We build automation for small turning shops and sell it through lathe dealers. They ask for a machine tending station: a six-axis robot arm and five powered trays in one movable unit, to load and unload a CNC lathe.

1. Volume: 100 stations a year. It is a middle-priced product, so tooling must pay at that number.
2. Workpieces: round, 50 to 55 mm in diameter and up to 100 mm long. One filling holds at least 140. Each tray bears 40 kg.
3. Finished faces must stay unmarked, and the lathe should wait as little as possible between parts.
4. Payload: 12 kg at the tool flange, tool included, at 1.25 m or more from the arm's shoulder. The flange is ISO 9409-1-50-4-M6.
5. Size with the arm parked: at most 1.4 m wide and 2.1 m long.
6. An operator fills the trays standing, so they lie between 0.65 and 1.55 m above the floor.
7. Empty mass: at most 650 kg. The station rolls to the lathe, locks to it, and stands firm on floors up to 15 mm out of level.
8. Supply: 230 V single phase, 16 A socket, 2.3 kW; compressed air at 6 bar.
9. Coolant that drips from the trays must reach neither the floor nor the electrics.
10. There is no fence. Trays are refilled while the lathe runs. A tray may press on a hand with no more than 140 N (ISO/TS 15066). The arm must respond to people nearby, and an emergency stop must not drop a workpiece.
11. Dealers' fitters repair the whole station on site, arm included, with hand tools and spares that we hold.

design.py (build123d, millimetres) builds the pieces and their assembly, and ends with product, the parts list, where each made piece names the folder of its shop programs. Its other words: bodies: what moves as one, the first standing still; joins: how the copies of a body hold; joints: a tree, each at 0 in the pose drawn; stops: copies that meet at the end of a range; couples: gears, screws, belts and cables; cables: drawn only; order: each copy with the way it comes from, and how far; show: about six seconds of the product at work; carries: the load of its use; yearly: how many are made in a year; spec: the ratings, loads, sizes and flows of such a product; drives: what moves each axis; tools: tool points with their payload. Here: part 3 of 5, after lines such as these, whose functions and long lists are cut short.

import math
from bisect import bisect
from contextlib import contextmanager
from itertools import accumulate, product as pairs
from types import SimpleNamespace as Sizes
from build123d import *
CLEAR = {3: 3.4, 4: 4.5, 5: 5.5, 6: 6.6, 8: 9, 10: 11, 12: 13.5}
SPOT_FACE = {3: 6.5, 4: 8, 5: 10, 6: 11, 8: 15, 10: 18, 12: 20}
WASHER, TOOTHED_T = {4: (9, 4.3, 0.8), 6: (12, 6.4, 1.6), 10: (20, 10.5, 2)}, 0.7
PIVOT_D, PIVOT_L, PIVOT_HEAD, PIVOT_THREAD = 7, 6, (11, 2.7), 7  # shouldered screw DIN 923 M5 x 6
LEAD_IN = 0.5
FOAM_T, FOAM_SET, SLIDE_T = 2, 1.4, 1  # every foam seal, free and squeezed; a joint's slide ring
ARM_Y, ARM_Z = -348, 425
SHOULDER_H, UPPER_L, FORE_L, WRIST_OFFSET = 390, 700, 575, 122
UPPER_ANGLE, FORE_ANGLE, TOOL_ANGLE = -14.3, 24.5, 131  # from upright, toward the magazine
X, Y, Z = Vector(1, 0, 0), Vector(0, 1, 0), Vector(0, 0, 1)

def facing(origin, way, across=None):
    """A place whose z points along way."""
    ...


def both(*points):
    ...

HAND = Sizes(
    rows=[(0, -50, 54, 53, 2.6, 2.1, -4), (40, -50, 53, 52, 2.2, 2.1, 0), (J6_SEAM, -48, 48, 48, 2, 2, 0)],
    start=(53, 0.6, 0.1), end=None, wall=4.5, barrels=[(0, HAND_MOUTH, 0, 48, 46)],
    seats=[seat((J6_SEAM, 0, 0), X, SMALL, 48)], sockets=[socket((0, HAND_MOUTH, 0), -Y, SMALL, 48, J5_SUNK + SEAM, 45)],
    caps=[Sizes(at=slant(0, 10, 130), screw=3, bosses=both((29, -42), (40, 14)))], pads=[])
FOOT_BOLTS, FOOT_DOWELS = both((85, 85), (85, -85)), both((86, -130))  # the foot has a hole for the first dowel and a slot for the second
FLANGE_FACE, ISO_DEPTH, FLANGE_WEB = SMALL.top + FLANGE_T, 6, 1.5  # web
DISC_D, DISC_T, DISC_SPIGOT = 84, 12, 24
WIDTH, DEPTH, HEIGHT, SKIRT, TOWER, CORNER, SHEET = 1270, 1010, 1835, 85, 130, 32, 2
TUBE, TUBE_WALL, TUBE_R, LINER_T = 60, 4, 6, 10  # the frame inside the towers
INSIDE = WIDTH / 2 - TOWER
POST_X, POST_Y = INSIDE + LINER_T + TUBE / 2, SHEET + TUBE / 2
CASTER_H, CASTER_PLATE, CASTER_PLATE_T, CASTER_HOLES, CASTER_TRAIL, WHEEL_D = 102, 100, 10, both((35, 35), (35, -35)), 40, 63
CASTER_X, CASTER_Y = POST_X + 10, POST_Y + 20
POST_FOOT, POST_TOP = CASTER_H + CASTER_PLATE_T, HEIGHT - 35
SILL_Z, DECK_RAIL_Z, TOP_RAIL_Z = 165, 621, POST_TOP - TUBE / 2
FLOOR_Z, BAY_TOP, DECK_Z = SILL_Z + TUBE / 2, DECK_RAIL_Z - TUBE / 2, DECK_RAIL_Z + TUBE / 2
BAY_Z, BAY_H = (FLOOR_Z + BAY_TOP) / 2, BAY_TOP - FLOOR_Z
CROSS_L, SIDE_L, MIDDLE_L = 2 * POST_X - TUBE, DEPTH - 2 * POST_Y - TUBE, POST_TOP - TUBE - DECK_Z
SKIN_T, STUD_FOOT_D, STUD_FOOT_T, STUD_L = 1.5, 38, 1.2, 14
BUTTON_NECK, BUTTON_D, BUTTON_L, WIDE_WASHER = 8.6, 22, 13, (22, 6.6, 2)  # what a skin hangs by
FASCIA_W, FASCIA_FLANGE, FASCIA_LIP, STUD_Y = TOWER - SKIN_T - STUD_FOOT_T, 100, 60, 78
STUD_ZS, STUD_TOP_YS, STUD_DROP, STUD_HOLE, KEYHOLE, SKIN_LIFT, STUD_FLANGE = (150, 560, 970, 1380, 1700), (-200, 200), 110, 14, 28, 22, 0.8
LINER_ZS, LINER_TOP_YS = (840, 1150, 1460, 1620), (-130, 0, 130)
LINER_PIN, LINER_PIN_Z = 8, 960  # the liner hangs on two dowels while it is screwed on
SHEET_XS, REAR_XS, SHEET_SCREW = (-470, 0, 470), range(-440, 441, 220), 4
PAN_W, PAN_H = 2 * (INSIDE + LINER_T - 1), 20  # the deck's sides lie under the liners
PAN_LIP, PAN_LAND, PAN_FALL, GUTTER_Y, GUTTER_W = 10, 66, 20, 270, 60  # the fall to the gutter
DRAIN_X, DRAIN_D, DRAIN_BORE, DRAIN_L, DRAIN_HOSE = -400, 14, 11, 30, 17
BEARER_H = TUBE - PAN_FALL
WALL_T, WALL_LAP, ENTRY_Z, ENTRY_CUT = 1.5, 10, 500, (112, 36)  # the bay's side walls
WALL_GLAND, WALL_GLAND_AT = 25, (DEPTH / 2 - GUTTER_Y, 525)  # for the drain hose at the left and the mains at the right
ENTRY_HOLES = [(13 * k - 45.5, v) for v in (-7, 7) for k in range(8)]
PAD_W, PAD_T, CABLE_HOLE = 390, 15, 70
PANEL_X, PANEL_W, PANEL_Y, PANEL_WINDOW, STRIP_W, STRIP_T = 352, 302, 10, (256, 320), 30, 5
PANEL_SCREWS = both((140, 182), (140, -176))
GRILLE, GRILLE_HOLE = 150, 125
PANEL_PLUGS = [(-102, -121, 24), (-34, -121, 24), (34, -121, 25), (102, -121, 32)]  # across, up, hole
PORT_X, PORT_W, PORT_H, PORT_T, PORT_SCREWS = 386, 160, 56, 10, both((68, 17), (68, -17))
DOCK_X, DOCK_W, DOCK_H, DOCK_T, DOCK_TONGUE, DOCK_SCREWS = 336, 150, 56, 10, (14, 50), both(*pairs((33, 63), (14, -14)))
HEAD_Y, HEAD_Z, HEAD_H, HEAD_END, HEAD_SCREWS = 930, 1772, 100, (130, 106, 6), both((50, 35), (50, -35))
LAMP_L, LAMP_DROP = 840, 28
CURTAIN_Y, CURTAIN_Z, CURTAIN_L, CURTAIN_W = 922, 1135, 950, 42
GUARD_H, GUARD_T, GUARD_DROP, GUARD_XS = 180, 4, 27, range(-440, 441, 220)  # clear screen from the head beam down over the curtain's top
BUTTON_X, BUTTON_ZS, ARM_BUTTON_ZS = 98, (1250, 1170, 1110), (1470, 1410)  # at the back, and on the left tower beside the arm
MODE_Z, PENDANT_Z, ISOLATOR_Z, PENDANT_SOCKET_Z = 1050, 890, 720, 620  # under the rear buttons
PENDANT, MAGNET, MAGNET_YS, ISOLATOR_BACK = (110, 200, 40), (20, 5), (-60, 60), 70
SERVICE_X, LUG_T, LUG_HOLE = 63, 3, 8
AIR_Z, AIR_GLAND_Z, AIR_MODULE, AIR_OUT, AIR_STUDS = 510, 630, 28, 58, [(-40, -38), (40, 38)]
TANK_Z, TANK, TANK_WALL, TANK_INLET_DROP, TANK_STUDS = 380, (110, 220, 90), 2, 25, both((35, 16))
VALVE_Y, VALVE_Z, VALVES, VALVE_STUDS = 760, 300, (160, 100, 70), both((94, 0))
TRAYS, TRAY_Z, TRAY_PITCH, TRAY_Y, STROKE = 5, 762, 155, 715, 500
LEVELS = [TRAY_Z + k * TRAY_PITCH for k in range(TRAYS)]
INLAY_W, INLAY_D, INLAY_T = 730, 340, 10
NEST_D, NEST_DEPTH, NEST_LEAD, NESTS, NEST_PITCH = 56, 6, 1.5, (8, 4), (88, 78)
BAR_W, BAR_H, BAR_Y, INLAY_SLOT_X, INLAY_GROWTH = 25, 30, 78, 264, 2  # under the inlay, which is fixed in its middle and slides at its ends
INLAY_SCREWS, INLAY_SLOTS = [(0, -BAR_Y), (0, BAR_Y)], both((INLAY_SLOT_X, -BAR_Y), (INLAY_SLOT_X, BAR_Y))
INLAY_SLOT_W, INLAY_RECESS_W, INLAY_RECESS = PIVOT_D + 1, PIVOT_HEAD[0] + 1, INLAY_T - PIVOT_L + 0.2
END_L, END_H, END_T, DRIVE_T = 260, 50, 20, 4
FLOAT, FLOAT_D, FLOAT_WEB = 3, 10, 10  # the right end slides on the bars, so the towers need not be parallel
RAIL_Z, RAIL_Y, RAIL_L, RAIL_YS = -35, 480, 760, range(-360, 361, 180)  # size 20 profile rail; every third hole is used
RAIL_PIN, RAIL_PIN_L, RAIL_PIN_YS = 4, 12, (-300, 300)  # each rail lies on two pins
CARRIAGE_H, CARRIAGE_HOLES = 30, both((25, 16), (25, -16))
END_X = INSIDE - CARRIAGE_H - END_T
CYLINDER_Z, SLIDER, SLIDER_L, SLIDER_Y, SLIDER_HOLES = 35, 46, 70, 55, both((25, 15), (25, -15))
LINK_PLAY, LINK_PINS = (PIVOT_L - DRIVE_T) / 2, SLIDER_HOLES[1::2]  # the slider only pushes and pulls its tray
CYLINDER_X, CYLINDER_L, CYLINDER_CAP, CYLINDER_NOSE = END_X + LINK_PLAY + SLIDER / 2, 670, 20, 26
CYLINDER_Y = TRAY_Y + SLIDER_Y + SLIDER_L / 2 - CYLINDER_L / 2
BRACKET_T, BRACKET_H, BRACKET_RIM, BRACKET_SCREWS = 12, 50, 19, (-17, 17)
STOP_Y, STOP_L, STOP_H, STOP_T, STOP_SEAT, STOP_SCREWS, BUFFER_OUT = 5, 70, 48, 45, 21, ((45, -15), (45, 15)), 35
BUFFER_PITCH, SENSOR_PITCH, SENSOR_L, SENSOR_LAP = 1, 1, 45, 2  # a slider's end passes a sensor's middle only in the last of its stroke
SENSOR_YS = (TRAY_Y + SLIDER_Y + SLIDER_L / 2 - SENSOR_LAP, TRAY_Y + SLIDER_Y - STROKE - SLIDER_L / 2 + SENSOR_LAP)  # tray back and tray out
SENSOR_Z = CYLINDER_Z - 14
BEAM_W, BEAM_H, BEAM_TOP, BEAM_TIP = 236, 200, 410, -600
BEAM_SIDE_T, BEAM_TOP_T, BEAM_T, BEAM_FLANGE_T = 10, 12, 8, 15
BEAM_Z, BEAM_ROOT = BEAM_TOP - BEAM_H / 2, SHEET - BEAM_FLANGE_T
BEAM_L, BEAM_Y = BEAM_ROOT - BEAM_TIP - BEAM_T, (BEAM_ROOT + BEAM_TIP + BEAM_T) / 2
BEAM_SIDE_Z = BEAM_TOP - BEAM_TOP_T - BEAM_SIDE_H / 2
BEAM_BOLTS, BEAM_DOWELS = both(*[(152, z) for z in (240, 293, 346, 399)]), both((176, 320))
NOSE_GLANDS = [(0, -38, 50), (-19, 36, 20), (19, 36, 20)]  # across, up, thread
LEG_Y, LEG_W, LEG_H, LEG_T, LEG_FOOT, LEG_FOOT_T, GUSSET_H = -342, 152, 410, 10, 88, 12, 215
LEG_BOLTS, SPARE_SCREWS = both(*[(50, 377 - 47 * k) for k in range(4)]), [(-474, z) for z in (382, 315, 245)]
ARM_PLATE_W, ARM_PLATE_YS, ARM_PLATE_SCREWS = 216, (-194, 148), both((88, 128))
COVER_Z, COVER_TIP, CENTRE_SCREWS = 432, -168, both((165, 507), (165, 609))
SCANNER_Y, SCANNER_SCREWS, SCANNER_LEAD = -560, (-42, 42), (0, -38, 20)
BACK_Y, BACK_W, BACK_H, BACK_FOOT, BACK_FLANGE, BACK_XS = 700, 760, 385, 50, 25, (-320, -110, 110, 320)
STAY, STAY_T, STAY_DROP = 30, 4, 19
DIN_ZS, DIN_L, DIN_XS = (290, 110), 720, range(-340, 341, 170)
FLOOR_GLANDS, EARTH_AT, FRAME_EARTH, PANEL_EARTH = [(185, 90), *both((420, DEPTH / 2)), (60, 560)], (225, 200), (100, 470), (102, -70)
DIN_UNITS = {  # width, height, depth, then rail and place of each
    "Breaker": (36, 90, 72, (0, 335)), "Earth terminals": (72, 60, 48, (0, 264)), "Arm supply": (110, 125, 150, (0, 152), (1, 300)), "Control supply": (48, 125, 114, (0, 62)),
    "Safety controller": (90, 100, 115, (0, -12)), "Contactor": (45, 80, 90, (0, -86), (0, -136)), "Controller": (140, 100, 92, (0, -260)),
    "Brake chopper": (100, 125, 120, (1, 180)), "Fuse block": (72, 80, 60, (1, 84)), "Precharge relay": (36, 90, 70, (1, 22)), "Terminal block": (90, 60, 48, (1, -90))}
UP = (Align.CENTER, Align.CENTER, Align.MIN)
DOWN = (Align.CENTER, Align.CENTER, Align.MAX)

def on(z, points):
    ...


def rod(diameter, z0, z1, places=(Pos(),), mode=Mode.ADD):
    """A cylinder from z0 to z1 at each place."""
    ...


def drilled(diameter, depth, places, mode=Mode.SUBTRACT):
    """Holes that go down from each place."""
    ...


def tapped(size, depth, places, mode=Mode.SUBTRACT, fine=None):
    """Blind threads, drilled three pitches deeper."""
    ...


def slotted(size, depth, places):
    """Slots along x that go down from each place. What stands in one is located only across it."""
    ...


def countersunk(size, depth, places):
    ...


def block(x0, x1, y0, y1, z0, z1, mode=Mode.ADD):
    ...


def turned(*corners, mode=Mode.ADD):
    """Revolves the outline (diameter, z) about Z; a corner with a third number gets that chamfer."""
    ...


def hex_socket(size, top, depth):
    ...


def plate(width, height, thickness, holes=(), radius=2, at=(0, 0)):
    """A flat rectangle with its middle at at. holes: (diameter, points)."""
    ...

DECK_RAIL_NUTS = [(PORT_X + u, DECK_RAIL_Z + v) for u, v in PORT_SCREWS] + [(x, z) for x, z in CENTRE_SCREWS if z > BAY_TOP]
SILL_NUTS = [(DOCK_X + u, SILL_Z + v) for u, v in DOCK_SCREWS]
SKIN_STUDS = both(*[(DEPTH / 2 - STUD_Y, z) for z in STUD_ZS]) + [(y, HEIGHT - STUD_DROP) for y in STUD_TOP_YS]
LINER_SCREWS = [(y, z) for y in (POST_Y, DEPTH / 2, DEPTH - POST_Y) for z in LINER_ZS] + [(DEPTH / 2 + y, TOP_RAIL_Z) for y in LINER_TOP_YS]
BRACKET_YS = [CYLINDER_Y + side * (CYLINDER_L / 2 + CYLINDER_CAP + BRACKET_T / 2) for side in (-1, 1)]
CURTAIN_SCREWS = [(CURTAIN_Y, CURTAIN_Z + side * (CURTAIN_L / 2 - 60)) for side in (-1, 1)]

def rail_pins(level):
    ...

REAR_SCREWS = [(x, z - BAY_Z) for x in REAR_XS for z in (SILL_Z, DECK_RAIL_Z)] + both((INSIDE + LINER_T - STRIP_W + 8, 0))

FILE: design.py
# ================================================================ Trays
def make_inlay():
    with BuildPart() as part:
        with BuildSketch():
            RectangleRounded(INLAY_W, INLAY_D, 8)
        extrude(amount=-INLAY_T)
        with GridLocations(*NEST_PITCH, *NESTS):
            Cylinder(NEST_D / 2, NEST_DEPTH, align=DOWN, mode=Mode.SUBTRACT)
            Cone(NEST_D / 2, NEST_D / 2 + NEST_LEAD, NEST_LEAD, align=DOWN, mode=Mode.SUBTRACT)
        countersunk(5, INLAY_T, on(0, INLAY_SCREWS))
        for width, depth in ((INLAY_SLOT_W, INLAY_T), (INLAY_RECESS_W, INLAY_RECESS)):
            with BuildSketch():
                with Locations(*INLAY_SLOTS):
                    SlotCenterToCenter(2 * INLAY_GROWTH, width)
            extrude(amount=-depth, mode=Mode.SUBTRACT)
    return part.part


def make_tray_bar():
    with BuildPart() as part:
        block(-END_X, END_X - FLOAT, -BAR_W / 2, BAR_W / 2, -BAR_H, 0)
        tapped(5, 12, on(0, [(x, 0) for x in (-INLAY_SLOT_X, 0, INLAY_SLOT_X)]))
        tapped(8, 23, [facing((x, 0, -BAR_H / 2), X * x) for x in (END_X - FLOAT, -END_X)])
    return part.part


BAR_DROP = -INLAY_T - BAR_H / 2 - RAIL_Z


def make_tray_end():
    """z = 0 is the face toward the tray."""
    with BuildPart() as part:
        Box(END_L, END_H, END_T, align=UP)
        drilled(CLEAR[5], END_T, on(END_T, CARRIAGE_HOLES))
        countersunk(8, END_T, on(END_T, both((BAR_Y, BAR_DROP))))
    return part.part


def make_floating_end():
    with BuildPart() as part:
        Box(END_L, END_H, END_T, align=UP)
        drilled(CLEAR[5], END_T, on(END_T, CARRIAGE_HOLES))
        drilled(FLOAT_D + 0.1, END_T, on(END_T, both((BAR_Y, BAR_DROP))))
        drilled(17, END_T - FLOAT_WEB, on(END_T, both((BAR_Y, BAR_DROP))))
    return part.part


def make_shoulder_screw():
    """ISO 7379; z = 0 is the face that seats on the bar."""
    head = FLOAT_WEB + 2 * FLOAT
    with BuildPart() as part:
        turned((0, -13), (8, -13, LEAD_IN), (8, 0), (FLOAT_D, 0), (FLOAT_D, head), (16, head), (16, head + 7, LEAD_IN), (0, head + 7))
        hex_socket(6.25, head + 7, 4)
    return part.part

def make_drive_plate():
    """The slider's two shouldered screws stand in its slots, free up, down and sideways. It ends a finger's width short of the rear bracket; its origin lies on the rail's middle line."""
    rise, back = CYLINDER_Z - RAIL_Z, SLIDER_Y + 30
    with BuildPart() as part:
        with BuildSketch() as outline:
            Polygon((-38, -25), (38, -25), (38, 30), (back, 42), (back, rise + 27), (SLIDER_Y - 65, rise + 27), (-38, 25), align=None)
            fillet(outline.vertices(), 4)
            with Locations(*CARRIAGE_HOLES):
                Circle(CLEAR[5] / 2, mode=Mode.SUBTRACT)
            with Locations(*[(SLIDER_Y + u, rise + v) for u, v in LINK_PINS]):
                SlotCenterToCenter(2 * LINK_PLAY, PIVOT_D + 0.2, rotation=90, mode=Mode.SUBTRACT)
        extrude(amount=DRIVE_T)
    return part.part


def make_cylinder_bracket():
    """The cylinder runs along z through it, with room to line it up on its slider before the nut is tightened; x = 0 is the liner."""
    out = INSIDE - CYLINDER_X
    with BuildPart() as part:
        block(0, out + BRACKET_RIM, -BRACKET_H / 2, BRACKET_H / 2, -BRACKET_T / 2, BRACKET_T / 2)
        drilled(CYLINDER_NOSE + 1, BRACKET_T, [Pos(out, 0, BRACKET_T / 2)])
        tapped(6, 12, [facing((0, v, 0), -X) for v in BRACKET_SCREWS])
    return part.part


def make_stop_block():
    """x runs from the front along the liner, z out of the liner."""
    with BuildPart() as part:
        with BuildSketch(Plane.XZ):
            Polygon((0, 0), (STOP_L, 0), (STOP_L, STOP_T), (18, STOP_T), (0, 8), align=None)
        extrude(amount=STOP_H / 2, both=True)
        drilled(CLEAR[6], STOP_T, on(STOP_T, STOP_SCREWS))
        drilled(SPOT_FACE[6], STOP_T - STOP_SEAT, on(STOP_T, STOP_SCREWS))
        drilled(10, 38, [facing((STOP_L, 0, BUFFER_OUT), X)])
        drilled(10 - BUFFER_PITCH, STOP_L, [facing((STOP_L, 0, BUFFER_OUT), X)])
    return part.part


def make_buffer():
    """Shock absorber M10 x 1; its thread points to -z. Its plunger is drawn as the tray presses it home"""
    with BuildPart() as part:
        turned((0, -34), (10, -34, LEAD_IN), (10, 0), (14, 0), (14, 4), (9, 4), (9, TRAY_Y - STROKE - END_L / 2 - STOP_Y - STOP_L, LEAD_IN), (0, TRAY_Y - STROKE - END_L / 2 - STOP_Y - STOP_L))
    return part.part


def rail_section(grow):
    with BuildSketch(Plane.YZ) as outline:
        half = [(10, 0), (10, 7), (7.5, 9.5), (7.5, 11.5), (10, 14), (10, 17.5 + grow)]
        Polygon(*[(y + grow, z) for y, z in half], *[(-y - grow, z) for y, z in half[::-1]], align=None)
    return outline.sketch


def make_rail():
    with BuildPart() as part:
        extrude(rail_section(0), RAIL_L / 2, both=True)
        drilled(6, 17.5, on(17.5, [(y, 0) for y in RAIL_YS]))
        drilled(9.5, 8.5, on(17.5, [(y, 0) for y in RAIL_YS]))
    return part.part


def make_carriage():
    with BuildPart() as part:
        block(-33, 33, -22, 22, 4.6, CARRIAGE_H)
        extrude(rail_section(0.05), 50, both=True, mode=Mode.SUBTRACT)
        drilled(5, 8, on(CARRIAGE_H, CARRIAGE_HOLES))
    return part.part


def make_carriage_seal():
    with BuildPart() as part:
        block(33, 46, -21.5, 21.5, 4.6, CARRIAGE_H - 1)
        extrude(rail_section(0.1), 50, both=True, mode=Mode.SUBTRACT)
    return part.part


def make_cylinder_tube():
    """Rodless cylinder of 25 bore along z; its ports look along -x."""
    end, cap = CYLINDER_L / 2, CYLINDER_L / 2 + CYLINDER_CAP
    half = [(26.4, end), (32, end), (32, cap, LEAD_IN), (CYLINDER_NOSE, cap), (CYLINDER_NOSE, cap + 22, 1), (0, cap + 22)]
    with BuildPart() as part:
        turned(*half, *[(c[0], -c[1], *c[2:]) for c in half[::-1]])
        rod(11, 10, 24, [facing((0, 0, side * (end + CYLINDER_CAP / 2)), -X) for side in (1, -1)])
    return part.part


def make_cylinder_slider():
    with BuildPart() as part:
        with BuildSketch():
            RectangleRounded(SLIDER, SLIDER, 3)
            Circle(13.25, mode=Mode.SUBTRACT)
        extrude(amount=SLIDER_L / 2, both=True)
        drilled(5, 9, [facing((SLIDER / 2, v, u), X) for u, v in SLIDER_HOLES])
    return part.part


def make_tray_sensor():
    """Its face, z = 0, lies flush in the liner and looks at the slider, so no tray sweeps past an edge."""
    with BuildPart() as part:
        turned((0, -SENSOR_L), (12, -SENSOR_L, LEAD_IN), (12, 0, LEAD_IN), (0, 0))
    return part.part


# ================================================================ Bought units of the magazine
def make_caster():
    """Levelling caster: plate, body with the levelling pad down, and fork. The wheel trails toward -y."""
    with BuildPart() as part:
        add(Pos(0, 0, CASTER_H - 7) * plate(90, 90, 7, [(CLEAR[8], CASTER_HOLES)], 8))
        turned((0, 76), (74, 76, 4), (74, CASTER_H - 7), (0, CASTER_H - 7))
        with BuildSketch(Plane.YZ) as cheek:
            Polygon((-CASTER_TRAIL - 14, 20), (-CASTER_TRAIL + 12, 20), (0, 44), (52, 44), (52, 62), (26, 80), (-CASTER_TRAIL - 6, 80), align=None)
            fillet(cheek.vertices(), 6)
        extrude(amount=26, both=True)
        rod(WHEEL_D + 8, -16.3, 16.3, [facing((0, -CASTER_TRAIL, WHEEL_D / 2), X)], Mode.SUBTRACT)
        rod(12, -27, 27, [facing((0, -CASTER_TRAIL, WHEEL_D / 2), X)])
        rod(16, 28, 46, [Pos(0, 28, 0)])
    return part.part


def make_caster_pad():
    with BuildPart() as part:
        turned((0, 0), (54, 0), (54, 12, 3), (24, 16), (24, 28), (0, 28))
    return part.part


def make_caster_wheel():
    with BuildPart() as part:
        turned((12.1, -16), (WHEEL_D, -16, 3), (WHEEL_D, 16, 3), (12.1, 16))
    return part.part


def louvred(depth):
    """Filter grille 150 square for a 125 cut-out; two tongues snap behind the panel."""
    with BuildPart() as part:
        with BuildSketch():
            RectangleRounded(GRILLE, GRILLE, 5)
        extrude(amount=7)
        with Locations((0, 0, 7)), GridLocations(1, 8.5, 1, 16):
            Box(GRILLE - 10, 3.5, 5, align=DOWN, mode=Mode.SUBTRACT)
        with BuildSketch():
            RectangleRounded(GRILLE_HOLE - 0.6, GRILLE_HOLE - 0.6, 3)
        extrude(amount=-depth)
        rod(116, -depth, 3, mode=Mode.SUBTRACT)
        with BuildSketch(Plane.XZ):
            edge = GRILLE_HOLE / 2
            for side in (1, -1):
                Polygon(*[(side * (edge - 1), -SHEET - 0.05), (side * (edge + 0.5), -SHEET - 0.05), (side * (edge - 1), -10)][::-side], align=None)
        extrude(amount=15, both=True)
    return part.part


def make_filter_fan():
    with BuildPart() as part:
        add(louvred(60))
        rod(46, -60, -25)
        with Locations((0, 0, -58)), PolarLocations(40, 4, 45):
            Box(42, 5, 4)
    return part.part


def make_outlet_grille():
    return louvred(18)


def make_cable_entry():
    """A plate of sixteen membranes, each of which seals and grips a cable or hose; it snaps into the wall."""
    width, height = ENTRY_CUT
    with BuildPart() as part:
        add(plate(width + 16, height + 16, 6, radius=5))
        with BuildSketch():
            RectangleRounded(width - 0.6, height - 0.6, 3)
        extrude(amount=-10)
        with BuildSketch(Plane.XZ):
            edge = width / 2
            for side in (1, -1):
                Polygon(*[(side * (edge - 1), -WALL_T - 0.05), (side * (edge + 0.5), -WALL_T - 0.05), (side * (edge - 1), -10)][::-side], align=None)
        extrude(amount=10, both=True)
        drilled(6.4, 16, on(6, ENTRY_HOLES))
    return part.part


def make_lamp():
    """Its lugs are slotted"""
    with BuildPart() as part:
        block(-LAMP_L / 2 - 20, LAMP_L / 2 + 20, -14, 14, 0, 3)
        rod(32, -LAMP_L / 2, LAMP_L / 2, [facing((0, 0, 17), X)])
        slotted(CLEAR[SHEET_SCREW], 3, on(3, both((LAMP_L / 2 + 10, 0))))
    return part.part


def make_light_curtain():
    """Stands along y on the liner, z = 0."""
    with BuildPart() as part:
        with BuildSketch(Plane.XZ):
            with Locations((0, CURTAIN_W / 2)):
                RectangleRounded(CURTAIN_W, CURTAIN_W, 4)
            with Locations((0, CURTAIN_W)):
                Rectangle(14, 4, mode=Mode.SUBTRACT)
        extrude(amount=CURTAIN_L / 2, both=True)
        drilled(6, 14, [facing((0, z - CURTAIN_Z, 0), -Z) for y, z in CURTAIN_SCREWS])
    return part.part


def make_scanner():
    with BuildPart() as part:
        add(plate(100, 24, 4, [(CLEAR[5], [(x, 0) for x in SCANNER_SCREWS])], 4))
        add(plate(70, 76, 42, radius=10))
    return part.part


def make_scanner_window():
    with BuildPart() as part:
        turned((0, 42), (50, 42), (62, 72), (62, 80, 2), (0, 80))
    return part.part


def make_pendant():
    """Screen, stop button, and an enabling switch in its side; magnets in its back hold it."""
    width, height, depth = PENDANT
    with BuildPart() as part:
        with BuildSketch():
            RectangleRounded(width, height, 14)
        extrude(amount=depth)
        fillet(part.edges().group_by(Axis.Z)[-1], 5)
        block(12 - width / 2, width / 2 - 12, 15 - height / 2, height / 2 - 58, depth - 1, depth, Mode.SUBTRACT)
        rod(20, depth, depth + 10, [Pos(0, height / 2 - 30, 0)])
        rod(32, depth + 10, depth + 20, [Pos(0, height / 2 - 30, 0)])
        block(-width / 2 - 5, -width / 2, -25, 25, 10, 28)
        rod(MAGNET[0] + 0.2, 0, MAGNET[1], [Pos(0, y, 0) for y in MAGNET_YS], Mode.SUBTRACT)
    return part.part


def make_magnet():
    with BuildPart() as part:
        rod(MAGNET[0], 0, MAGNET[1])
    return part.part


AIR_MODULES = [facing(((k - 1.5) * AIR_MODULE, 0, AIR_OUT), Y, X) for k in range(4)]


def make_filter_regulator():
    """Four modules on a bracket: lockable shut-off with the inlet, filter and regulator for the grippers, dump valve, regulator for the trays."""
    shut_off, bowl, dump, regulator = AIR_MODULES
    faces = [Pos(module.position.X, 0, AIR_OUT + 20) for module in AIR_MODULES]
    with BuildPart() as part:
        add(plate(4 * AIR_MODULE, 104, LUG_T, [(LUG_HOLE, AIR_STUDS)], 4))
        block(-AIR_MODULE, AIR_MODULE, -15, 15, 0, AIR_OUT)
        block(-2 * AIR_MODULE, 2 * AIR_MODULE, -20, 20, AIR_OUT - 22, AIR_OUT + 20)
        rod(24, 20, 48, [shut_off, bowl])
        rod(24, -48, -20, [regulator])
        rod(26, -85, -20, [bowl])
        rod(8, -97, -85, [bowl])
        rod(14, -50, -20, [dump])
        rod(18, 20, 45, [dump * Pos(0, 12, 0)])
        rod(13, 20, 34, [dump * Pos(0, -10, 0), regulator])
        rod(26, 0, 12, faces[1::2])
        rod(12, 0, 28, faces[:1])
    return part.part


def make_valve_bank():
    """Seven valves and an input module on a manifold. Its ports look up, and its silencers down into the tower, which is open below."""
    width, height, depth = VALVES
    with BuildPart() as part:
        add(plate(width + 48, height, LUG_T, [(LUG_HOLE, VALVE_STUDS)], 4))
        block(-width / 2, width / 2, -height / 2, height / 2, 0, depth)
        with Locations((0, 0, depth)), GridLocations(width / 9, 1, 8, 1):
            Box(1, height, 25, align=DOWN, mode=Mode.SUBTRACT)
        rod(16, 0, 35, [facing((u, -height / 2, 22), -Y) for u in (-60, 60)])
    return part.part


def make_drain_tail():
    """Its collar is welded under the gutter, z = 0, and its spigot ends just below the gutter's floor."""
    top = SHEET - 0.2
    with BuildPart() as part:
        turned((DRAIN_BORE, -DRAIN_L), (DRAIN_D, -DRAIN_L, LEAD_IN), (DRAIN_D, -2), (2 * DRAIN_D, -2), (2 * DRAIN_D, 0), (DRAIN_D, 0), (DRAIN_D, top, 0.3), (DRAIN_BORE, top))
    return part.part


def make_drip_tank():
    """Hangs by its lug, y = 0 is its top. The drain hose goes on the tail at its back, the air filter drips into its mouth, and the cock under it empties it."""
    width, height, depth = TANK
    inlet, cock = Pos(BUTTON_X - SERVICE_X, -TANK_INLET_DROP, 0), facing((0, -height, depth / 2), -Y, X)
    with BuildPart() as part:
        add(plate(width - 16, 36, LUG_T, [(LUG_HOLE, TANK_STUDS)], 4, (0, 12)))
        with BuildSketch(Plane.XZ):
            with Locations((0, depth / 2)):
                RectangleRounded(width, depth, 8)
        extrude(amount=height)
        rod(DRAIN_D, -DRAIN_L, 0, [inlet])
        rod(16, 0, 30, [cock])
        rod(6, 0, 28, [cock * Pos(0, 0, 16) * Rot(-90, 0, 0)])
        with BuildSketch(Plane.XZ.offset(TANK_WALL)):
            with Locations((0, depth / 2)):
                RectangleRounded(width - 2 * TANK_WALL, depth - 2 * TANK_WALL, 8 - TANK_WALL)
        extrude(amount=height - 2 * TANK_WALL, mode=Mode.SUBTRACT)
        rod(DRAIN_BORE, -DRAIN_L, TANK_WALL, [inlet], Mode.SUBTRACT)
        drilled(30, TANK_WALL, [AIR_MODULES[1]])
    return part.part


def make_din_rail():
    """Top-hat rail EN 60715, 35 x 7.5."""
    with BuildPart() as part:
        block(-DIN_L / 2, DIN_L / 2, -13.5, 13.5, 0, 7.5)
        block(-DIN_L / 2, DIN_L / 2, -17.5, 17.5, 6.5, 7.5)
        block(-DIN_L / 2, DIN_L / 2, -12.5, 12.5, 1, 7.5, Mode.SUBTRACT)
        drilled(CLEAR[5], 1, on(1, [(x, 0) for x in DIN_XS]))
    return part.part


def make_din_unit(name):
    """A module with its clip behind the rail's lips, and a step for its terminals; z = 0 is the rail's face."""
    width, height, depth = DIN_UNITS[name][:3]
    with BuildPart() as part:
        block(-width / 2, width / 2, -height / 2, height / 2, -4, 0.7 * depth)
        block(-width / 2, width / 2, 14 - height / 2, height / 2 - 14, 0, depth)
        block(-width / 2, width / 2, -17.5, 17.5, -1, 0, Mode.SUBTRACT)
        block(-width / 2, width / 2, -16.8, 16.8, -4, 0, Mode.SUBTRACT)
    return part.part


# ================================================================ Where each copy stands, in the order of assembly
PLACES, BODIES, JOINS, JOINTS, DRIVES, COUPLES, STOPS = {}, {"frame": []}, [], [], [], [], []
ORDER = []
OPEN_STEPS = [ORDER]


def copy(piece, place, body="frame"):
    PLACES.setdefault(piece, []).append(place)
    name = f"{piece}-{len(PLACES[piece])}"
    BODIES.setdefault(body, []).append(name)
    return name


def point(place, x=0, y=0, z=0):
    return [round(v, 3) for v in (place * Pos(x, y, z)).position]


def direction(place, x=0, y=0, z=1):
    return [round(v, 6) for v in ((place * Pos(x, y, z)).position - place.position).normalized()]


def put(names, way=None, travel=0, **more):
    """One step of the assembly; the copies come from way."""
    step = {"put": [names] if isinstance(names, str) else names, **more}
    if way is not None:
        step.update({"from": list(way), "travel": travel})
    OPEN_STEPS[-1].append(step)
    return names


def fit(piece, place, way=None, travel=0, body="frame", **joins):
    """Places one copy, puts it in, and joins it: weld=[...], glue=[...], press=[...]."""
    name = put(copy(piece, place, body), way, travel)
    JOINS.extend([name, other, kind] for kind, others in joins.items() for other in others)
    return name


def fasten(piece, places, body="frame", travel=None):
    """Screws, nuts or pins that each come in along their own z."""
    names, ways = [copy(piece, place, body) for place in places], {}
    for name, place in zip(names, places):
        ways.setdefault(tuple(direction(place)), []).append(name)
    for way, alike in ways.items():
        put(alike, way, travel or float(piece.rpartition("x")[2]) + 4)
    return names


@contextmanager
def aside(name, way=None, travel=0, **more):
    """What is fitted inside this block is built on the bench, and goes in as one."""
    steps = []
    OPEN_STEPS.append(steps)
    yield
    OPEN_STEPS.pop()
    OPEN_STEPS[-1].append({"group": name, "steps": steps})
    put("@" + name, way, travel, **more)


def front(x, y, z):
    """Looks at the arm: across is x, up is z."""
    return facing((x, y, z), -Y, X)


def rear(x, y, z):
    return facing((x, y, z), Y, -X)


def sideways(x, y, z, side):
    """Looks along side * x; up is z."""
    return facing((x, y, z), X * side, Y * side)


def fit_panel_part(piece, place, thread, wall, reach=45):
    """Goes through a wall from outside, and takes its nut from behind."""
    name = fit(piece, place, direction(place), 55)
    fasten(f"Lock nut M{thread}", [place * Pos(0, 0, -wall) * Rot(180, 0, 0)], travel=reach)
    return name


FLIP = Rot(180, 0, 0)
ON_STUDS = {  # what hangs on weld studs: its place, the studs, and the sheet that they stand on
    "Valve bank": (sideways(-INSIDE - LINER_T, VALVE_Y, VALVE_Z, -1), VALVE_STUDS, "Bay wall-2"),
    "Filter regulator": (rear(-INSIDE - SERVICE_X, DEPTH, AIR_Z), AIR_STUDS, "Air fascia-1"), "Drip tank": (rear(-INSIDE - SERVICE_X, DEPTH, TANK_Z), TANK_STUDS, "Air fascia-1")}
EARTH_LUGS = []


def weld_frame():
    """Two side frames, each with its wall of the bay, and the rails between them, which go on before the second frame."""
    posts, rails, walls, nuts = {}, {}, [], []
    for side in (1, -1):
        upright = lambda y, z: facing((side * POST_X, y, z), -X * side, Z)
        first = side > 0
        if not first:
            for z, piece, bearer, bearer_z in ((SILL_Z, "Sill", "Side rail", SILL_Z), (DECK_RAIL_Z, "Deck rail", "Deck bearer", BAY_TOP + BEARER_H / 2)):
                rails[z, -1] = fit(piece, Pos(0, POST_Y, z), -X, 40, weld=[posts[1, -1]])
                rails[z, "bearer"] = fit(bearer, Pos(0, DEPTH / 2, bearer_z) * Rot(0, 0, 90) * FLIP, Y, 40, weld=[rails[z, -1]])
                rails[z, 1] = fit("Rear rail", Pos(0, DEPTH - POST_Y, z), Y, 80, weld=[posts[1, 1], rails[z, "bearer"]])
        beside = lambda end: [] if first else [rails[z, end] for z in (SILL_Z, DECK_RAIL_Z)]
        with aside(f"side frame {side}", None if first else -X, 60):
            posts[side, -1] = fit("Post", upright(POST_Y, (POST_TOP + POST_FOOT) / 2), weld=beside(-1))
            along = [fit(piece, facing((side * POST_X, DEPTH / 2, z), -X * side, Y * side), Y, 40, weld=[posts[side, -1]])
                     for piece, z in (("Side sill", SILL_Z), ("Side rail", DECK_RAIL_Z), ("Top rail", TOP_RAIL_Z))]
            middle = fit("Middle post", upright(DEPTH / 2, DECK_Z + MIDDLE_L / 2), X * side, 80, weld=along[1:])
            posts[side, 1] = fit("Post", upright(DEPTH - POST_Y, (POST_TOP + POST_FOOT) / 2), Y, 80, weld=along + beside(1))
            walls += [fit("Bay wall", sideways(side * (INSIDE + LINER_T - WALL_T), DEPTH / 2, 0, side), -X * side, 40, weld=[*along[:2], posts[side, -1], posts[side, 1]])]
        inward = lambda points: [facing((side * (INSIDE + LINER_T), y, z), -X * side) for y, z in points]
        nuts += [(post, inward((y, z) for z in LINER_ZS)) for post, y in ((posts[side, -1], POST_Y), (middle, DEPTH / 2), (posts[side, 1], DEPTH - POST_Y))]
        nuts += [(along[2], inward((DEPTH / 2 + y, TOP_RAIL_Z) for y in LINER_TOP_YS))]
    bay = [rails[SILL_Z, -1], rails[DECK_RAIL_Z, -1]]
    nuts += [(rail, [front(x, SHEET, z) for x, z in points]) for rail, points in zip(bay, (SILL_NUTS, DECK_RAIL_NUTS))]
    earth_stud(fit("Beam pad", front(0, SHEET + PAD_T, BAY_Z), -Y, 40, weld=bay), rear(FRAME_EARTH[0], SHEET + PAD_T, FRAME_EARTH[1]))
    with aside("floor", path=[[0, 0, 5], [0, 1050, 0]]):
        floor = fit("Floor", Pos(0, 0, FLOOR_Z), weld=[*walls, *(rails[SILL_Z, end] for end in (-1, "bearer", 1))])
        JOINS.extend([nut, floor, "press"] for nut in fasten("Clinch nut", [Pos(x, BACK_Y - BACK_FOOT + 15, FLOOR_Z) * FLIP for x in BACK_XS], travel=5))
    put(copy("Stay", Pos(0, BACK_Y - SHEET, BAY_TOP) * FLIP), path=[[0, 0, -20], [0, 400, 0]])
    JOINS.extend(["Stay-1", other, "weld"] for other in (*walls, rails[DECK_RAIL_Z, "bearer"]))
    for side in (1, -1):
        fit("Panel frame", facing((side * PANEL_X, PANEL_Y + FOAM_SET + STRIP_T * (side > 0), BAY_Z), -Y * side, X * side), -Y, 40, weld=[*bay, "Beam pad-1", posts[side, -1]])
        fit("Panel strip", facing((side * (INSIDE + LINER_T - STRIP_W / 2), DEPTH - SHEET - STRIP_T, BAY_Z), Y, -X * side), Y, 40, weld=[rails[SILL_Z, 1], rails[DECK_RAIL_Z, 1], posts[side, 1]])
    for side in (1, -1):
        for end, y in ((-1, CASTER_Y), (1, DEPTH - CASTER_Y)):
            fit("Caster plate", Pos(side * CASTER_X, y, CASTER_H), -Z, 30, weld=[posts[side, end]])
        faces = [fit("Right fascia" if side > 0 else "Left fascia", Pos(side * INSIDE, 0, 0), -Y, 120, weld=[posts[side, -1]]),
                 fit("Operator fascia" if side > 0 else "Air fascia", Pos(side * INSIDE, DEPTH, 0) * Rot(0, 0, 180), Y, 120, weld=[posts[side, 1]])]
        fit("Tower top", Pos(side * INSIDE, DEPTH / 2, HEIGHT) * Rot(0, 0, 90 - 90 * side), Z, 140, weld=faces)
    for at, studs, sheet in ON_STUDS.values():
        JOINS.extend([stud, sheet, "weld"] for stud in fasten("Weld stud", [at * p for p in on(0, studs)], travel=12))
    for member, places in nuts:
        JOINS.extend([nut, member, "crimp"] for nut in fasten("Rivet nut", places, travel=40))  # upset behind the wall
    for (side, end), post in posts.items():
        fit(f"Dowel {LINER_PIN}x16", facing((side * (INSIDE + 16.5), DEPTH / 2 + end * (DEPTH / 2 - POST_Y), LINER_PIN_Z), -X * side), -X * side, 20, press=[post])


def fit_casters():
    for k, (side, y) in enumerate(pairs((1, -1), (CASTER_Y, DEPTH - CASTER_Y)), 1):
        at, wheel = Pos(side * CASTER_X, y, 0), f"caster wheel {k}"
        axle = at * facing((0, -CASTER_TRAIL, WHEEL_D / 2), X)
        put([copy("Caster", at), copy("Caster pad", at * Pos(0, 28, 0)), copy("Caster wheel", axle, wheel)], -Z, 20)
        fasten("Cap screw M8x16", [at * p * FLIP for p in on(CASTER_H - 7, CASTER_HOLES)])
        JOINTS.append({"name": wheel, "type": "hinge", "on": "frame", "moves": wheel, "at": point(axle), "axis": [1, 0, 0]})  # the fork also swivels, and the pad screws up


def entry(side):
    return sideways(side * (INSIDE + LINER_T), DEPTH / 2, ENTRY_Z, side)


def wall_gland(side):
    return sideways(side * (INSIDE + LINER_T), DEPTH / 2, 0, side) * Pos(*WALL_GLAND_AT, 0)


def at_operator(z):
    return rear(INSIDE + BUTTON_X, DEPTH, z)


AIR_GLAND = rear(-INSIDE - BUTTON_X, DEPTH, AIR_GLAND_Z)
SIDE_SCANNERS = {side: Pos(side * POST_X, DEPTH / 2, SILL_Z - TUBE / 2) * Rot(0, 0, 90 * side) * FLIP for side in (1, -1)}  # they look out under the skins
REAR_SCANNER = Pos(0, DEPTH - POST_Y, SILL_Z - TUBE / 2) * Rot(0, 0, 180) * FLIP  # sees what the rear casters hide from them


def fit_scanner(at):
    put([copy("Scanner", at), copy("Scanner window", at)], -Z, 20)
    fasten("Button screw M5x10", [at * Pos(x, 0, 4) for x in SCANNER_SCREWS])


def fit_buttons():
    for piece, z in (*zip(("Stop button", "Start button", "Reset button"), BUTTON_ZS), ("Mode switch", MODE_Z), ("Isolator", ISOLATOR_Z), ("Pendant socket", PENDANT_SOCKET_Z)):
        fit_panel_part(piece, at_operator(z), 22, SHEET, FASCIA_FLANGE + 10)
    fit("Isolator body", at_operator(ISOLATOR_Z), -Y, FASCIA_FLANGE)
    for piece, z in zip(("Stop button", "Release button"), ARM_BUTTON_ZS):
        fit_panel_part(piece, front(-INSIDE - BUTTON_X, 0, z), 22, SHEET, FASCIA_FLANGE + 10)
    at = rear(INSIDE + SERVICE_X, DEPTH, PENDANT_Z)
    with aside("pendant", Y, 20):
        pendant = fit("Teach pendant", at)
        for y in MAGNET_YS:
            fit("Magnet", at * Pos(0, y, 0), -Y, 10, glue=[pendant], magnet=["Operator fascia-1"])


def fit_services():
    """Valves, air filter and drip tank stay outside the electric bay."""
    for side in (1, -1):
        fit_panel_part("Wall gland", wall_gland(side), WALL_GLAND, WALL_T)
        fit_scanner(SIDE_SCANNERS[side])
    fit_scanner(REAR_SCANNER)
    fit_panel_part("Wall gland", AIR_GLAND, WALL_GLAND, SHEET, FASCIA_FLANGE + 10)
    for piece, (at, studs, _) in ON_STUDS.items():
        fit(piece, at, direction(at), DRAIN_L + 10)
        fasten("Washer M6", [at * p for p in on(LUG_T, studs)], travel=12)
        fasten("Nut M6", [at * p for p in on(LUG_T + WASHER[6][2], studs)], travel=12)


def fit_skins():
    """Each hangs by its two top buttons; the others only hold it in. Two nuts are tightened from under the skirt; without them it lifts off, and opens the tower."""
    for k, side in enumerate((1, -1), 1):
        fit("Cable entry", entry(side), X * side, 20, snap=[f"Bay wall-{k}"])
        skin_at = sideways(side * (WIDTH / 2 - SKIN_T), DEPTH / 2, 0, side)
        behind = lambda depth, points: [skin_at * p * FLIP for p in on(-depth, points)]
        with aside(f"skin {side}", path=[[0, 0, SKIN_LIFT], [20 * side, 0, 0]]):
            sheet = fit("Side skin", skin_at)
            studs = put([copy("Bonding stud", place) for place in behind(0, SKIN_STUDS)], -X * side, 16)
            JOINS.extend([stud, sheet, "glue"] for stud in studs)  # set through a template; structural acrylic leaves the glossy face unmarked
            fasten("Skin button", behind(STUD_FOOT_T, SKIN_STUDS[2:]), travel=14)
        fasten("Wide washer", behind(STUD_FOOT_T + SHEET, SKIN_STUDS[:2]), travel=14)
        fasten("Nyloc nut M6", behind(STUD_FOOT_T + SHEET + WIDE_WASHER[2], SKIN_STUDS[:2]), travel=14)


def din_place(name, n=0):
    rail, x = DIN_UNITS[name][3 + n]
    return rear(x, BACK_Y + 7.5, FLOOR_Z + SHEET + DIN_ZS[rail])


EARTH = rear(EARTH_AT[0], BACK_Y - SHEET, FLOOR_Z + SHEET + EARTH_AT[1])
DRAIN = Pos(DRAIN_X, GUTTER_Y, DECK_Z - PAN_FALL)


def fit_earth_nut(place):
    fasten("Toothed washer", [place], travel=14)
    fasten("Nut M6", [place * Pos(0, 0, TOOTHED_T)], travel=14)


def earth_stud(steel, inside):
    """The frame and the panel that carries the mains inlet each have a stud of their own, on a spot kept free of paint."""
    EARTH_LUGS.append(inside)
    fit("Weld stud", inside, direction(inside), 12, weld=[steel])
    fit_earth_nut(inside * Pos(0, 0, STUD_FLANGE))


def fit_bay():
    top = FLOOR_Z + SHEET
    for at in on(FLOOR_Z, FLOOR_GLANDS):
        fit_panel_part("Floor gland", at * FLIP, 16, SHEET)
    with aside("back plate", path=[[0, 0, 6], [0, 420, 0]]):
        back = fit("Back plate", Pos(0, BACK_Y, top))
        nuts = fasten("Clinch nut", [front(x, BACK_Y - SHEET, top + z) for x in DIN_XS for z in DIN_ZS], travel=5)
        JOINS.extend([nut, back, "press"] for nut in nuts)
        fit("Earth stud", EARTH, -Y, 16, press=[back])
        fit_earth_nut(EARTH * Pos(0, 0, SHEET))
        rails = [fit("DIN rail", rear(0, BACK_Y, top + z), Y, 15) for z in DIN_ZS]
        fasten("Button screw M5x8", [rear(x, BACK_Y + 1, top + z) for x in DIN_XS for z in DIN_ZS])
        for name, (_, _, _, *places) in DIN_UNITS.items():
            for n, (rail, _) in enumerate(places):
                fit(name, din_place(name, n), Y, 15, snap=[rails[rail]])
    fasten("Button screw M5x10", on(top + SHEET, [(x, BACK_Y - BACK_FOOT + 15) for x in BACK_XS]) + [rear(x, BACK_Y, BAY_TOP - STAY_DROP) for x in BACK_XS])
    with aside("deck", turn={"at": [PAN_W / 2, DEPTH / 2, DECK_Z + PAN_H], "axis": [0, 1, 0], "angle": 20}, path=[[-20, 0, PAN_FALL + 15], [0, -DEPTH - 20, 0]]):
        deck = fit("Deck", Pos(0, 0, DECK_Z))
        for x in (PAN_W / 2 - SHEET, -PAN_W / 2):
            fit("Deck side", sideways(x, 0, DECK_Z, 1), X * math.copysign(1, x), 10, weld=[deck])
        fit("Drain tail", DRAIN, -Z, 10, weld=[deck])
    JOINS.extend([deck, under, "glue"] for under in ("Deck rail-1", "Rear rail-2", "Deck bearer-1"))  # polyurethane sealant, also under the screws and along the sides
    fasten("Button screw M4x10", on(DECK_Z + SHEET, pairs(SHEET_XS, (POST_Y, DEPTH - POST_Y))))


def fit_liners():
    for side in (1, -1):
        wall = lambda y, z, out=0: facing((side * (INSIDE - out), y, z), -X * side, Y)
        behind = lambda y, z: wall(y, z, -LINER_T) * FLIP
        with aside(f"liner {side}", -X * side, 200):
            liner = fit("Liner", sideways(INSIDE if side > 0 else -INSIDE - LINER_T, DEPTH / 2, 0, 1))
            pins = fasten(f"Dowel {RAIL_PIN}x{RAIL_PIN_L}", [wall(*pin, RAIL_PIN - RAIL_PIN_L) for z in LEVELS for pin in rail_pins(z)])
            JOINS.extend([pin, liner, "press"] for pin in pins)
            for k, z in enumerate(LEVELS, 1):
                rail, carriage, tray = wall(RAIL_Y, z + RAIL_Z), wall(TRAY_Y, z + RAIL_Z), f"tray {k}"
                put([copy("Rail", rail), copy("Carriage", carriage, tray), copy("Carriage seal", carriage, tray), copy("Carriage seal", carriage * Rot(0, 0, 180), tray)], -X * side, 40)
                fasten("Cap screw M5x18", [rail * Pos(y, 0, 9) for y in RAIL_YS])
                if side < 0:
                    axis = lambda y: facing((-CYLINDER_X, y, z + CYLINDER_Z), Y, X)
                    with aside(f"cylinder {k}", X, 70):
                        tube_copy, slider = put([copy("Cylinder tube", axis(CYLINDER_Y)), copy("Cylinder slider", axis(TRAY_Y + SLIDER_Y), tray)])
                        for y, end in zip(BRACKET_YS, (-1, 1)):
                            fit("Cylinder bracket", axis(y) * Pos(CYLINDER_X - INSIDE, 0, 0), Y * end, 30)
                            fasten("Cylinder nut", [facing((-CYLINDER_X, y + end * BRACKET_T / 2, z + CYLINDER_Z), Y * end, X)], travel=14)
                    fasten("Cap screw M6x20", [behind(y, z + CYLINDER_Z + v) for y in BRACKET_YS for v in BRACKET_SCREWS])
                    JOINTS.append({"name": tray, "type": "slide", "on": "frame", "moves": tray, "at": [0, TRAY_Y, z + RAIL_Z], "axis": [0, -1, 0], "range": [0, STROKE]})
                    DRIVES.append({"joint": tray, "by": [tube_copy, slider], "rated": 98, "peak": 123, "speed": 50})
                    STOPS.extend([{"joint": tray, "at": 0, "between": [slider, tube_copy]}, {"joint": tray, "at": STROKE, "between": [f"Floating end-{k}", f"Buffer-{k}"]}])
                    put([copy("Tray sensor", wall(y, z + SENSOR_Z)) for y in SENSOR_YS], -X, 15)
                    fasten("Lock nut M12", [behind(y, z + SENSOR_Z) for y in SENSOR_YS], travel=SENSOR_L)
            fit("Light curtain", facing((side * INSIDE, CURTAIN_Y, CURTAIN_Z), -X * side, Y), -X * side, 10)
            fasten("Cap screw M6x20", [behind(y, z) for y, z in CURTAIN_SCREWS])
        fasten("Button screw M6x25", [wall(y, z) for y, z in LINER_SCREWS], travel=120)

def fit_trays():
    for k, z in enumerate(LEVELS, 1):
        tray, under = f"tray {k}", z - INLAY_T
        ends = [facing((side * END_X, TRAY_Y, z + RAIL_Z), X * side, Y * side) for side in (1, -1)]
        with aside(tray, -Y, 900):
            put([copy("Tray bar", Pos(0, TRAY_Y + y, under), tray) for y in (-BAR_Y, BAR_Y)])
            for end, piece, screw, seat_z in zip(ends, ("Floating end", "Tray end"), ("Shoulder screw", "Sunk screw M8x40"), (-FLOAT, END_T)):
                fit(piece, end, direction(end), 10, tray)
                fasten(screw, [end * p for p in on(seat_z, both((BAR_Y, BAR_DROP)))], tray, 44)
        link = sideways(-END_X, TRAY_Y, z + RAIL_Z, 1)
        fit("Drive plate", link, X, 15, tray)
        fasten("Cap screw M5x25", [ends[0] * p * FLIP for p in on(0, CARRIAGE_HOLES)], tray)
        fasten("Cap screw M5x30", [link * p for p in on(DRIVE_T, CARRIAGE_HOLES)], tray)
        fasten("Pivot screw", [link * Pos(SLIDER_Y + u, CYLINDER_Z - RAIL_Z + v, -LINK_PLAY) for u, v in LINK_PINS], tray, 16)
        fit("Inlay", Pos(0, TRAY_Y, z), Z, 30, tray)
        fasten("Sunk screw M5x20", [Pos(x, TRAY_Y + y, z) for x, y in INLAY_SCREWS], tray)
        fasten("Pivot screw", [Pos(x, TRAY_Y + y, under) for x, y in INLAY_SLOTS], tray, 20)
    for side, z in pairs((1, -1), LEVELS):
        at = facing((side * INSIDE, STOP_Y, z + RAIL_Z), -X * side, Y)
        with aside(f"stop {side} {z}", -X * side, 60):
            fit("Stop block", at)
            fasten("Buffer", [at * facing((STOP_L, 0, BUFFER_OUT), X)], travel=40)
        fasten("Cap screw M6x30", [at * p for p in on(STOP_SEAT, STOP_SCREWS)], travel=70)


def close_magazine():
    ends = [sideways(side * INSIDE, HEAD_Y, HEAD_Z, -side) for side in (1, -1)]
    with aside("head beam", Z, 140):
        beam = fit("Head beam", Pos(0, HEAD_Y, HEAD_Z))
        for end in ends:
            fit("Head end", end, direction(end, z=-1), 20, weld=[beam])
    fasten("Cap screw M6x14", [end * p for end in ends for p in on(HEAD_END[2], HEAD_SCREWS)])
    lamp = front(0, HEAD_Y - TUBE / 2, HEAD_Z - LAMP_DROP)
    fit("Lamp", lamp, -Y, 40)
    fasten("Button screw M4x10", [lamp * p for p in on(3, both((LAMP_L / 2 + 10, 0)))])
    guard = rear(0, HEAD_Y + TUBE / 2, HEAD_Z - GUARD_DROP)
    put(copy("Guard screen", guard), path=[[0, 4, 0], [0, 0, -50], [0, 70, 0]])
    fasten("Washer M4", [guard * Pos(x, 0, GUARD_T) for x in GUARD_XS], travel=5)
    fasten("Button screw M4x12", [guard * Pos(x, 0, GUARD_T + WASHER[4][2]) for x in GUARD_XS])
    for side, piece, insert in ((1, "Connector panel", "Filter fan"), (-1, "Vent panel", "Outlet grille")):
        at = front(side * PANEL_X, PANEL_Y, BAY_Z)
        face = at * Pos(0, 0, SHEET)
        with aside(piece, -Y, 90):
            panel = fit(piece, at)
            if side > 0:
                earth_stud(panel, at * Pos(*PANEL_EARTH, 0) * FLIP)
            fit("Panel gasket", at * Pos(0, 0, -FOAM_T), Y, 10, glue=[panel])
            fit(insert, face, -Y, 70, snap=[panel])
            for plug, (u, v, thread) in zip(("Data socket", "Data socket", "Signal socket", "Mains inlet"), PANEL_PLUGS * (side > 0)):
                lift = 1.5 * (plug == "Signal socket")
                if lift:
                    fit("Socket cap", face * Pos(u, v, 0), -Y, 10)
                fit_panel_part(plug, face * Pos(u, v, lift), thread, SHEET + lift)
        fasten("Button screw M5x10", [face * p for p in on(0, PANEL_SCREWS)])
    at = rear(0, DEPTH - SHEET + FOAM_SET, BAY_Z)
    face = at * Pos(0, 0, SHEET)
    with aside("rear panel", Y, 70):
        panel = fit("Rear panel", at)
        fit("Rear gasket", at * Pos(0, 0, -FOAM_T), -Y, 10, glue=[panel])
    fasten("Button screw M4x10", [face * p for p in on(0, REAR_SCREWS)])
    for piece, at, screws in (("Port plate", front(PORT_X, SHEET, DECK_RAIL_Z), PORT_SCREWS), ("Docking bracket", front(DOCK_X, SHEET, SILL_Z), DOCK_SCREWS)):
        fit(piece, at, -Y, 20)
        fasten("Button screw M6x25", [at * p for p in on(PORT_T, screws)])
    for piece, at in (("Name plate", front(575, 0, 1768)), ("Direction sign", front(521.5, 0, 1656) * Rot(0, 0, 90)), ("Direction sign", front(566, 0, 1578))):
        fit(piece, at, -Y, 10, glue=["Right fascia-1"])


NOSE = front(0, BEAM_TIP, BEAM_Z)
SCANNER = Pos(0, SCANNER_Y, BEAM_TOP - BEAM_H) * FLIP


def fit_beam():
    flange = front(0, SHEET, BEAM_Z)
    holes = lambda points, out: [flange * Pos(x, z - BEAM_Z, out) for x, z in points]
    pins = fasten("Dowel 10x28", holes(BEAM_DOWELS, -14), travel=20)
    JOINS.extend([pin, "Beam pad-1", "press"] for pin in pins)
    with aside("beam", -Y, 40):
        top = fit("Beam top", Pos(0, BEAM_Y, BEAM_TOP - BEAM_TOP_T))
        sides = [fit("Beam side", sideways(x, BEAM_Y, BEAM_SIDE_Z, 1), -Z, 20, weld=[top]) for x in (BEAM_W / 2 - BEAM_SIDE_T, -BEAM_W / 2)]
        bottom = fit("Beam bottom", Pos(0, BEAM_Y, BEAM_TOP - BEAM_H), -Z, 20, weld=sides)
        nose, conduit = fit("Beam nose", NOSE * Pos(0, 0, -BEAM_T), -Y, 20, weld=[top, bottom, *sides]), NOSE * Pos(*NOSE_GLANDS[0][:2], 0)
        fit("Weld socket", conduit, -Y, 30, weld=[nose])
        fit("Beam flange", flange, Y, 20, weld=[top, bottom, *sides])
        fasten("Cable gland", [NOSE * Pos(u, v, 0) for u, v, _ in NOSE_GLANDS[1:]], travel=14)
        fit("Conduit fitting", conduit, -Y, 20)
        fit_scanner(SCANNER)
    fasten("Cap screw M12x30", holes(BEAM_BOLTS, BEAM_FLANGE_T))
    for side in (1, -1):
        at = sideways(side * BEAM_W / 2, LEG_Y, 0, side)
        with aside(f"leg {side}", X * side, 30):
            foot = fit("Leg foot", Pos(side * BEAM_W / 2, LEG_Y, 0) * Rot(0, 0, 90 - 90 * side))
            upright = fit("Leg plate", at, Z, 20, weld=[foot])
            for u in (1, -1):
                fit("Gusset", at * Pos(u * (LEG_W / 2 - 7) - BEAM_T / 2, LEG_FOOT_T, LEG_T) * facing((BEAM_T, 0, 0), -X, Z), X * side, 90, weld=[foot, upright])
        fasten("Washer M10", [at * p for p in on(LEG_T, LEG_BOLTS)], travel=6)
        fasten("Cap screw M10x25", [at * p for p in on(LEG_T + 2, LEG_BOLTS)])
        fasten("Button screw M6x12", [sideways(side * BEAM_W / 2, y, z, side) for y, z in SPARE_SCREWS])
    fit("Centre cover", Pos(0, 0, COVER_Z), -Y, 60)
    fasten("Button screw M6x16", [front(x, 0, z) for x, z in CENTRE_SCREWS])
    arm_plate = fit("Arm plate", Pos(0, ARM_Y, BEAM_TOP), Z, 20)
    fasten("Cap screw M8x25", [BASE * p for p in on(0, ARM_PLATE_SCREWS)])
    JOINS.extend([pin, arm_plate, "press"] for pin in fasten("Dowel 8x24", [BASE * p for p in on(-13, FOOT_DOWELS)], travel=20))


def limb(origin, angle):
    """A link's place: X along it, leaning by angle from upright; Y along the product's x."""
    way = Vector(0, math.sin(math.radians(angle)), math.cos(math.radians(angle)))
    return Plane(origin, x_dir=way, z_dir=way.cross(X)).location


BASE = Pos(0, ARM_Y, ARM_Z)
AT_SHOULDER = limb((0, ARM_Y, ARM_Z + SHOULDER_H), 0)
AT_UPPER_ARM = limb(AT_SHOULDER.position, UPPER_ANGLE)
AT_ELBOW = limb(point(AT_UPPER_ARM, UPPER_L), FORE_ANGLE)
AT_WRIST = AT_ELBOW * Pos(FORE_L, 0, 0)
AT_HAND = limb(point(AT_WRIST, 0, WRIST_OFFSET), TOOL_ANGLE)
AT_TOOL = AT_HAND * HAND.seats[0].at
AT_ADAPTER = AT_TOOL * Pos(0, 0, FLANGE_FACE + DISC_T)


def axis(name, g, seat_at, output_at, fixed, moving, limits, now, speed, rated, peak):
    return Sizes(name=name, g=g, at=seat_at, out=output_at, fixed=fixed, moving=moving, range=[limit - now for limit in limits], speed=speed, rated=rated, peak=peak)
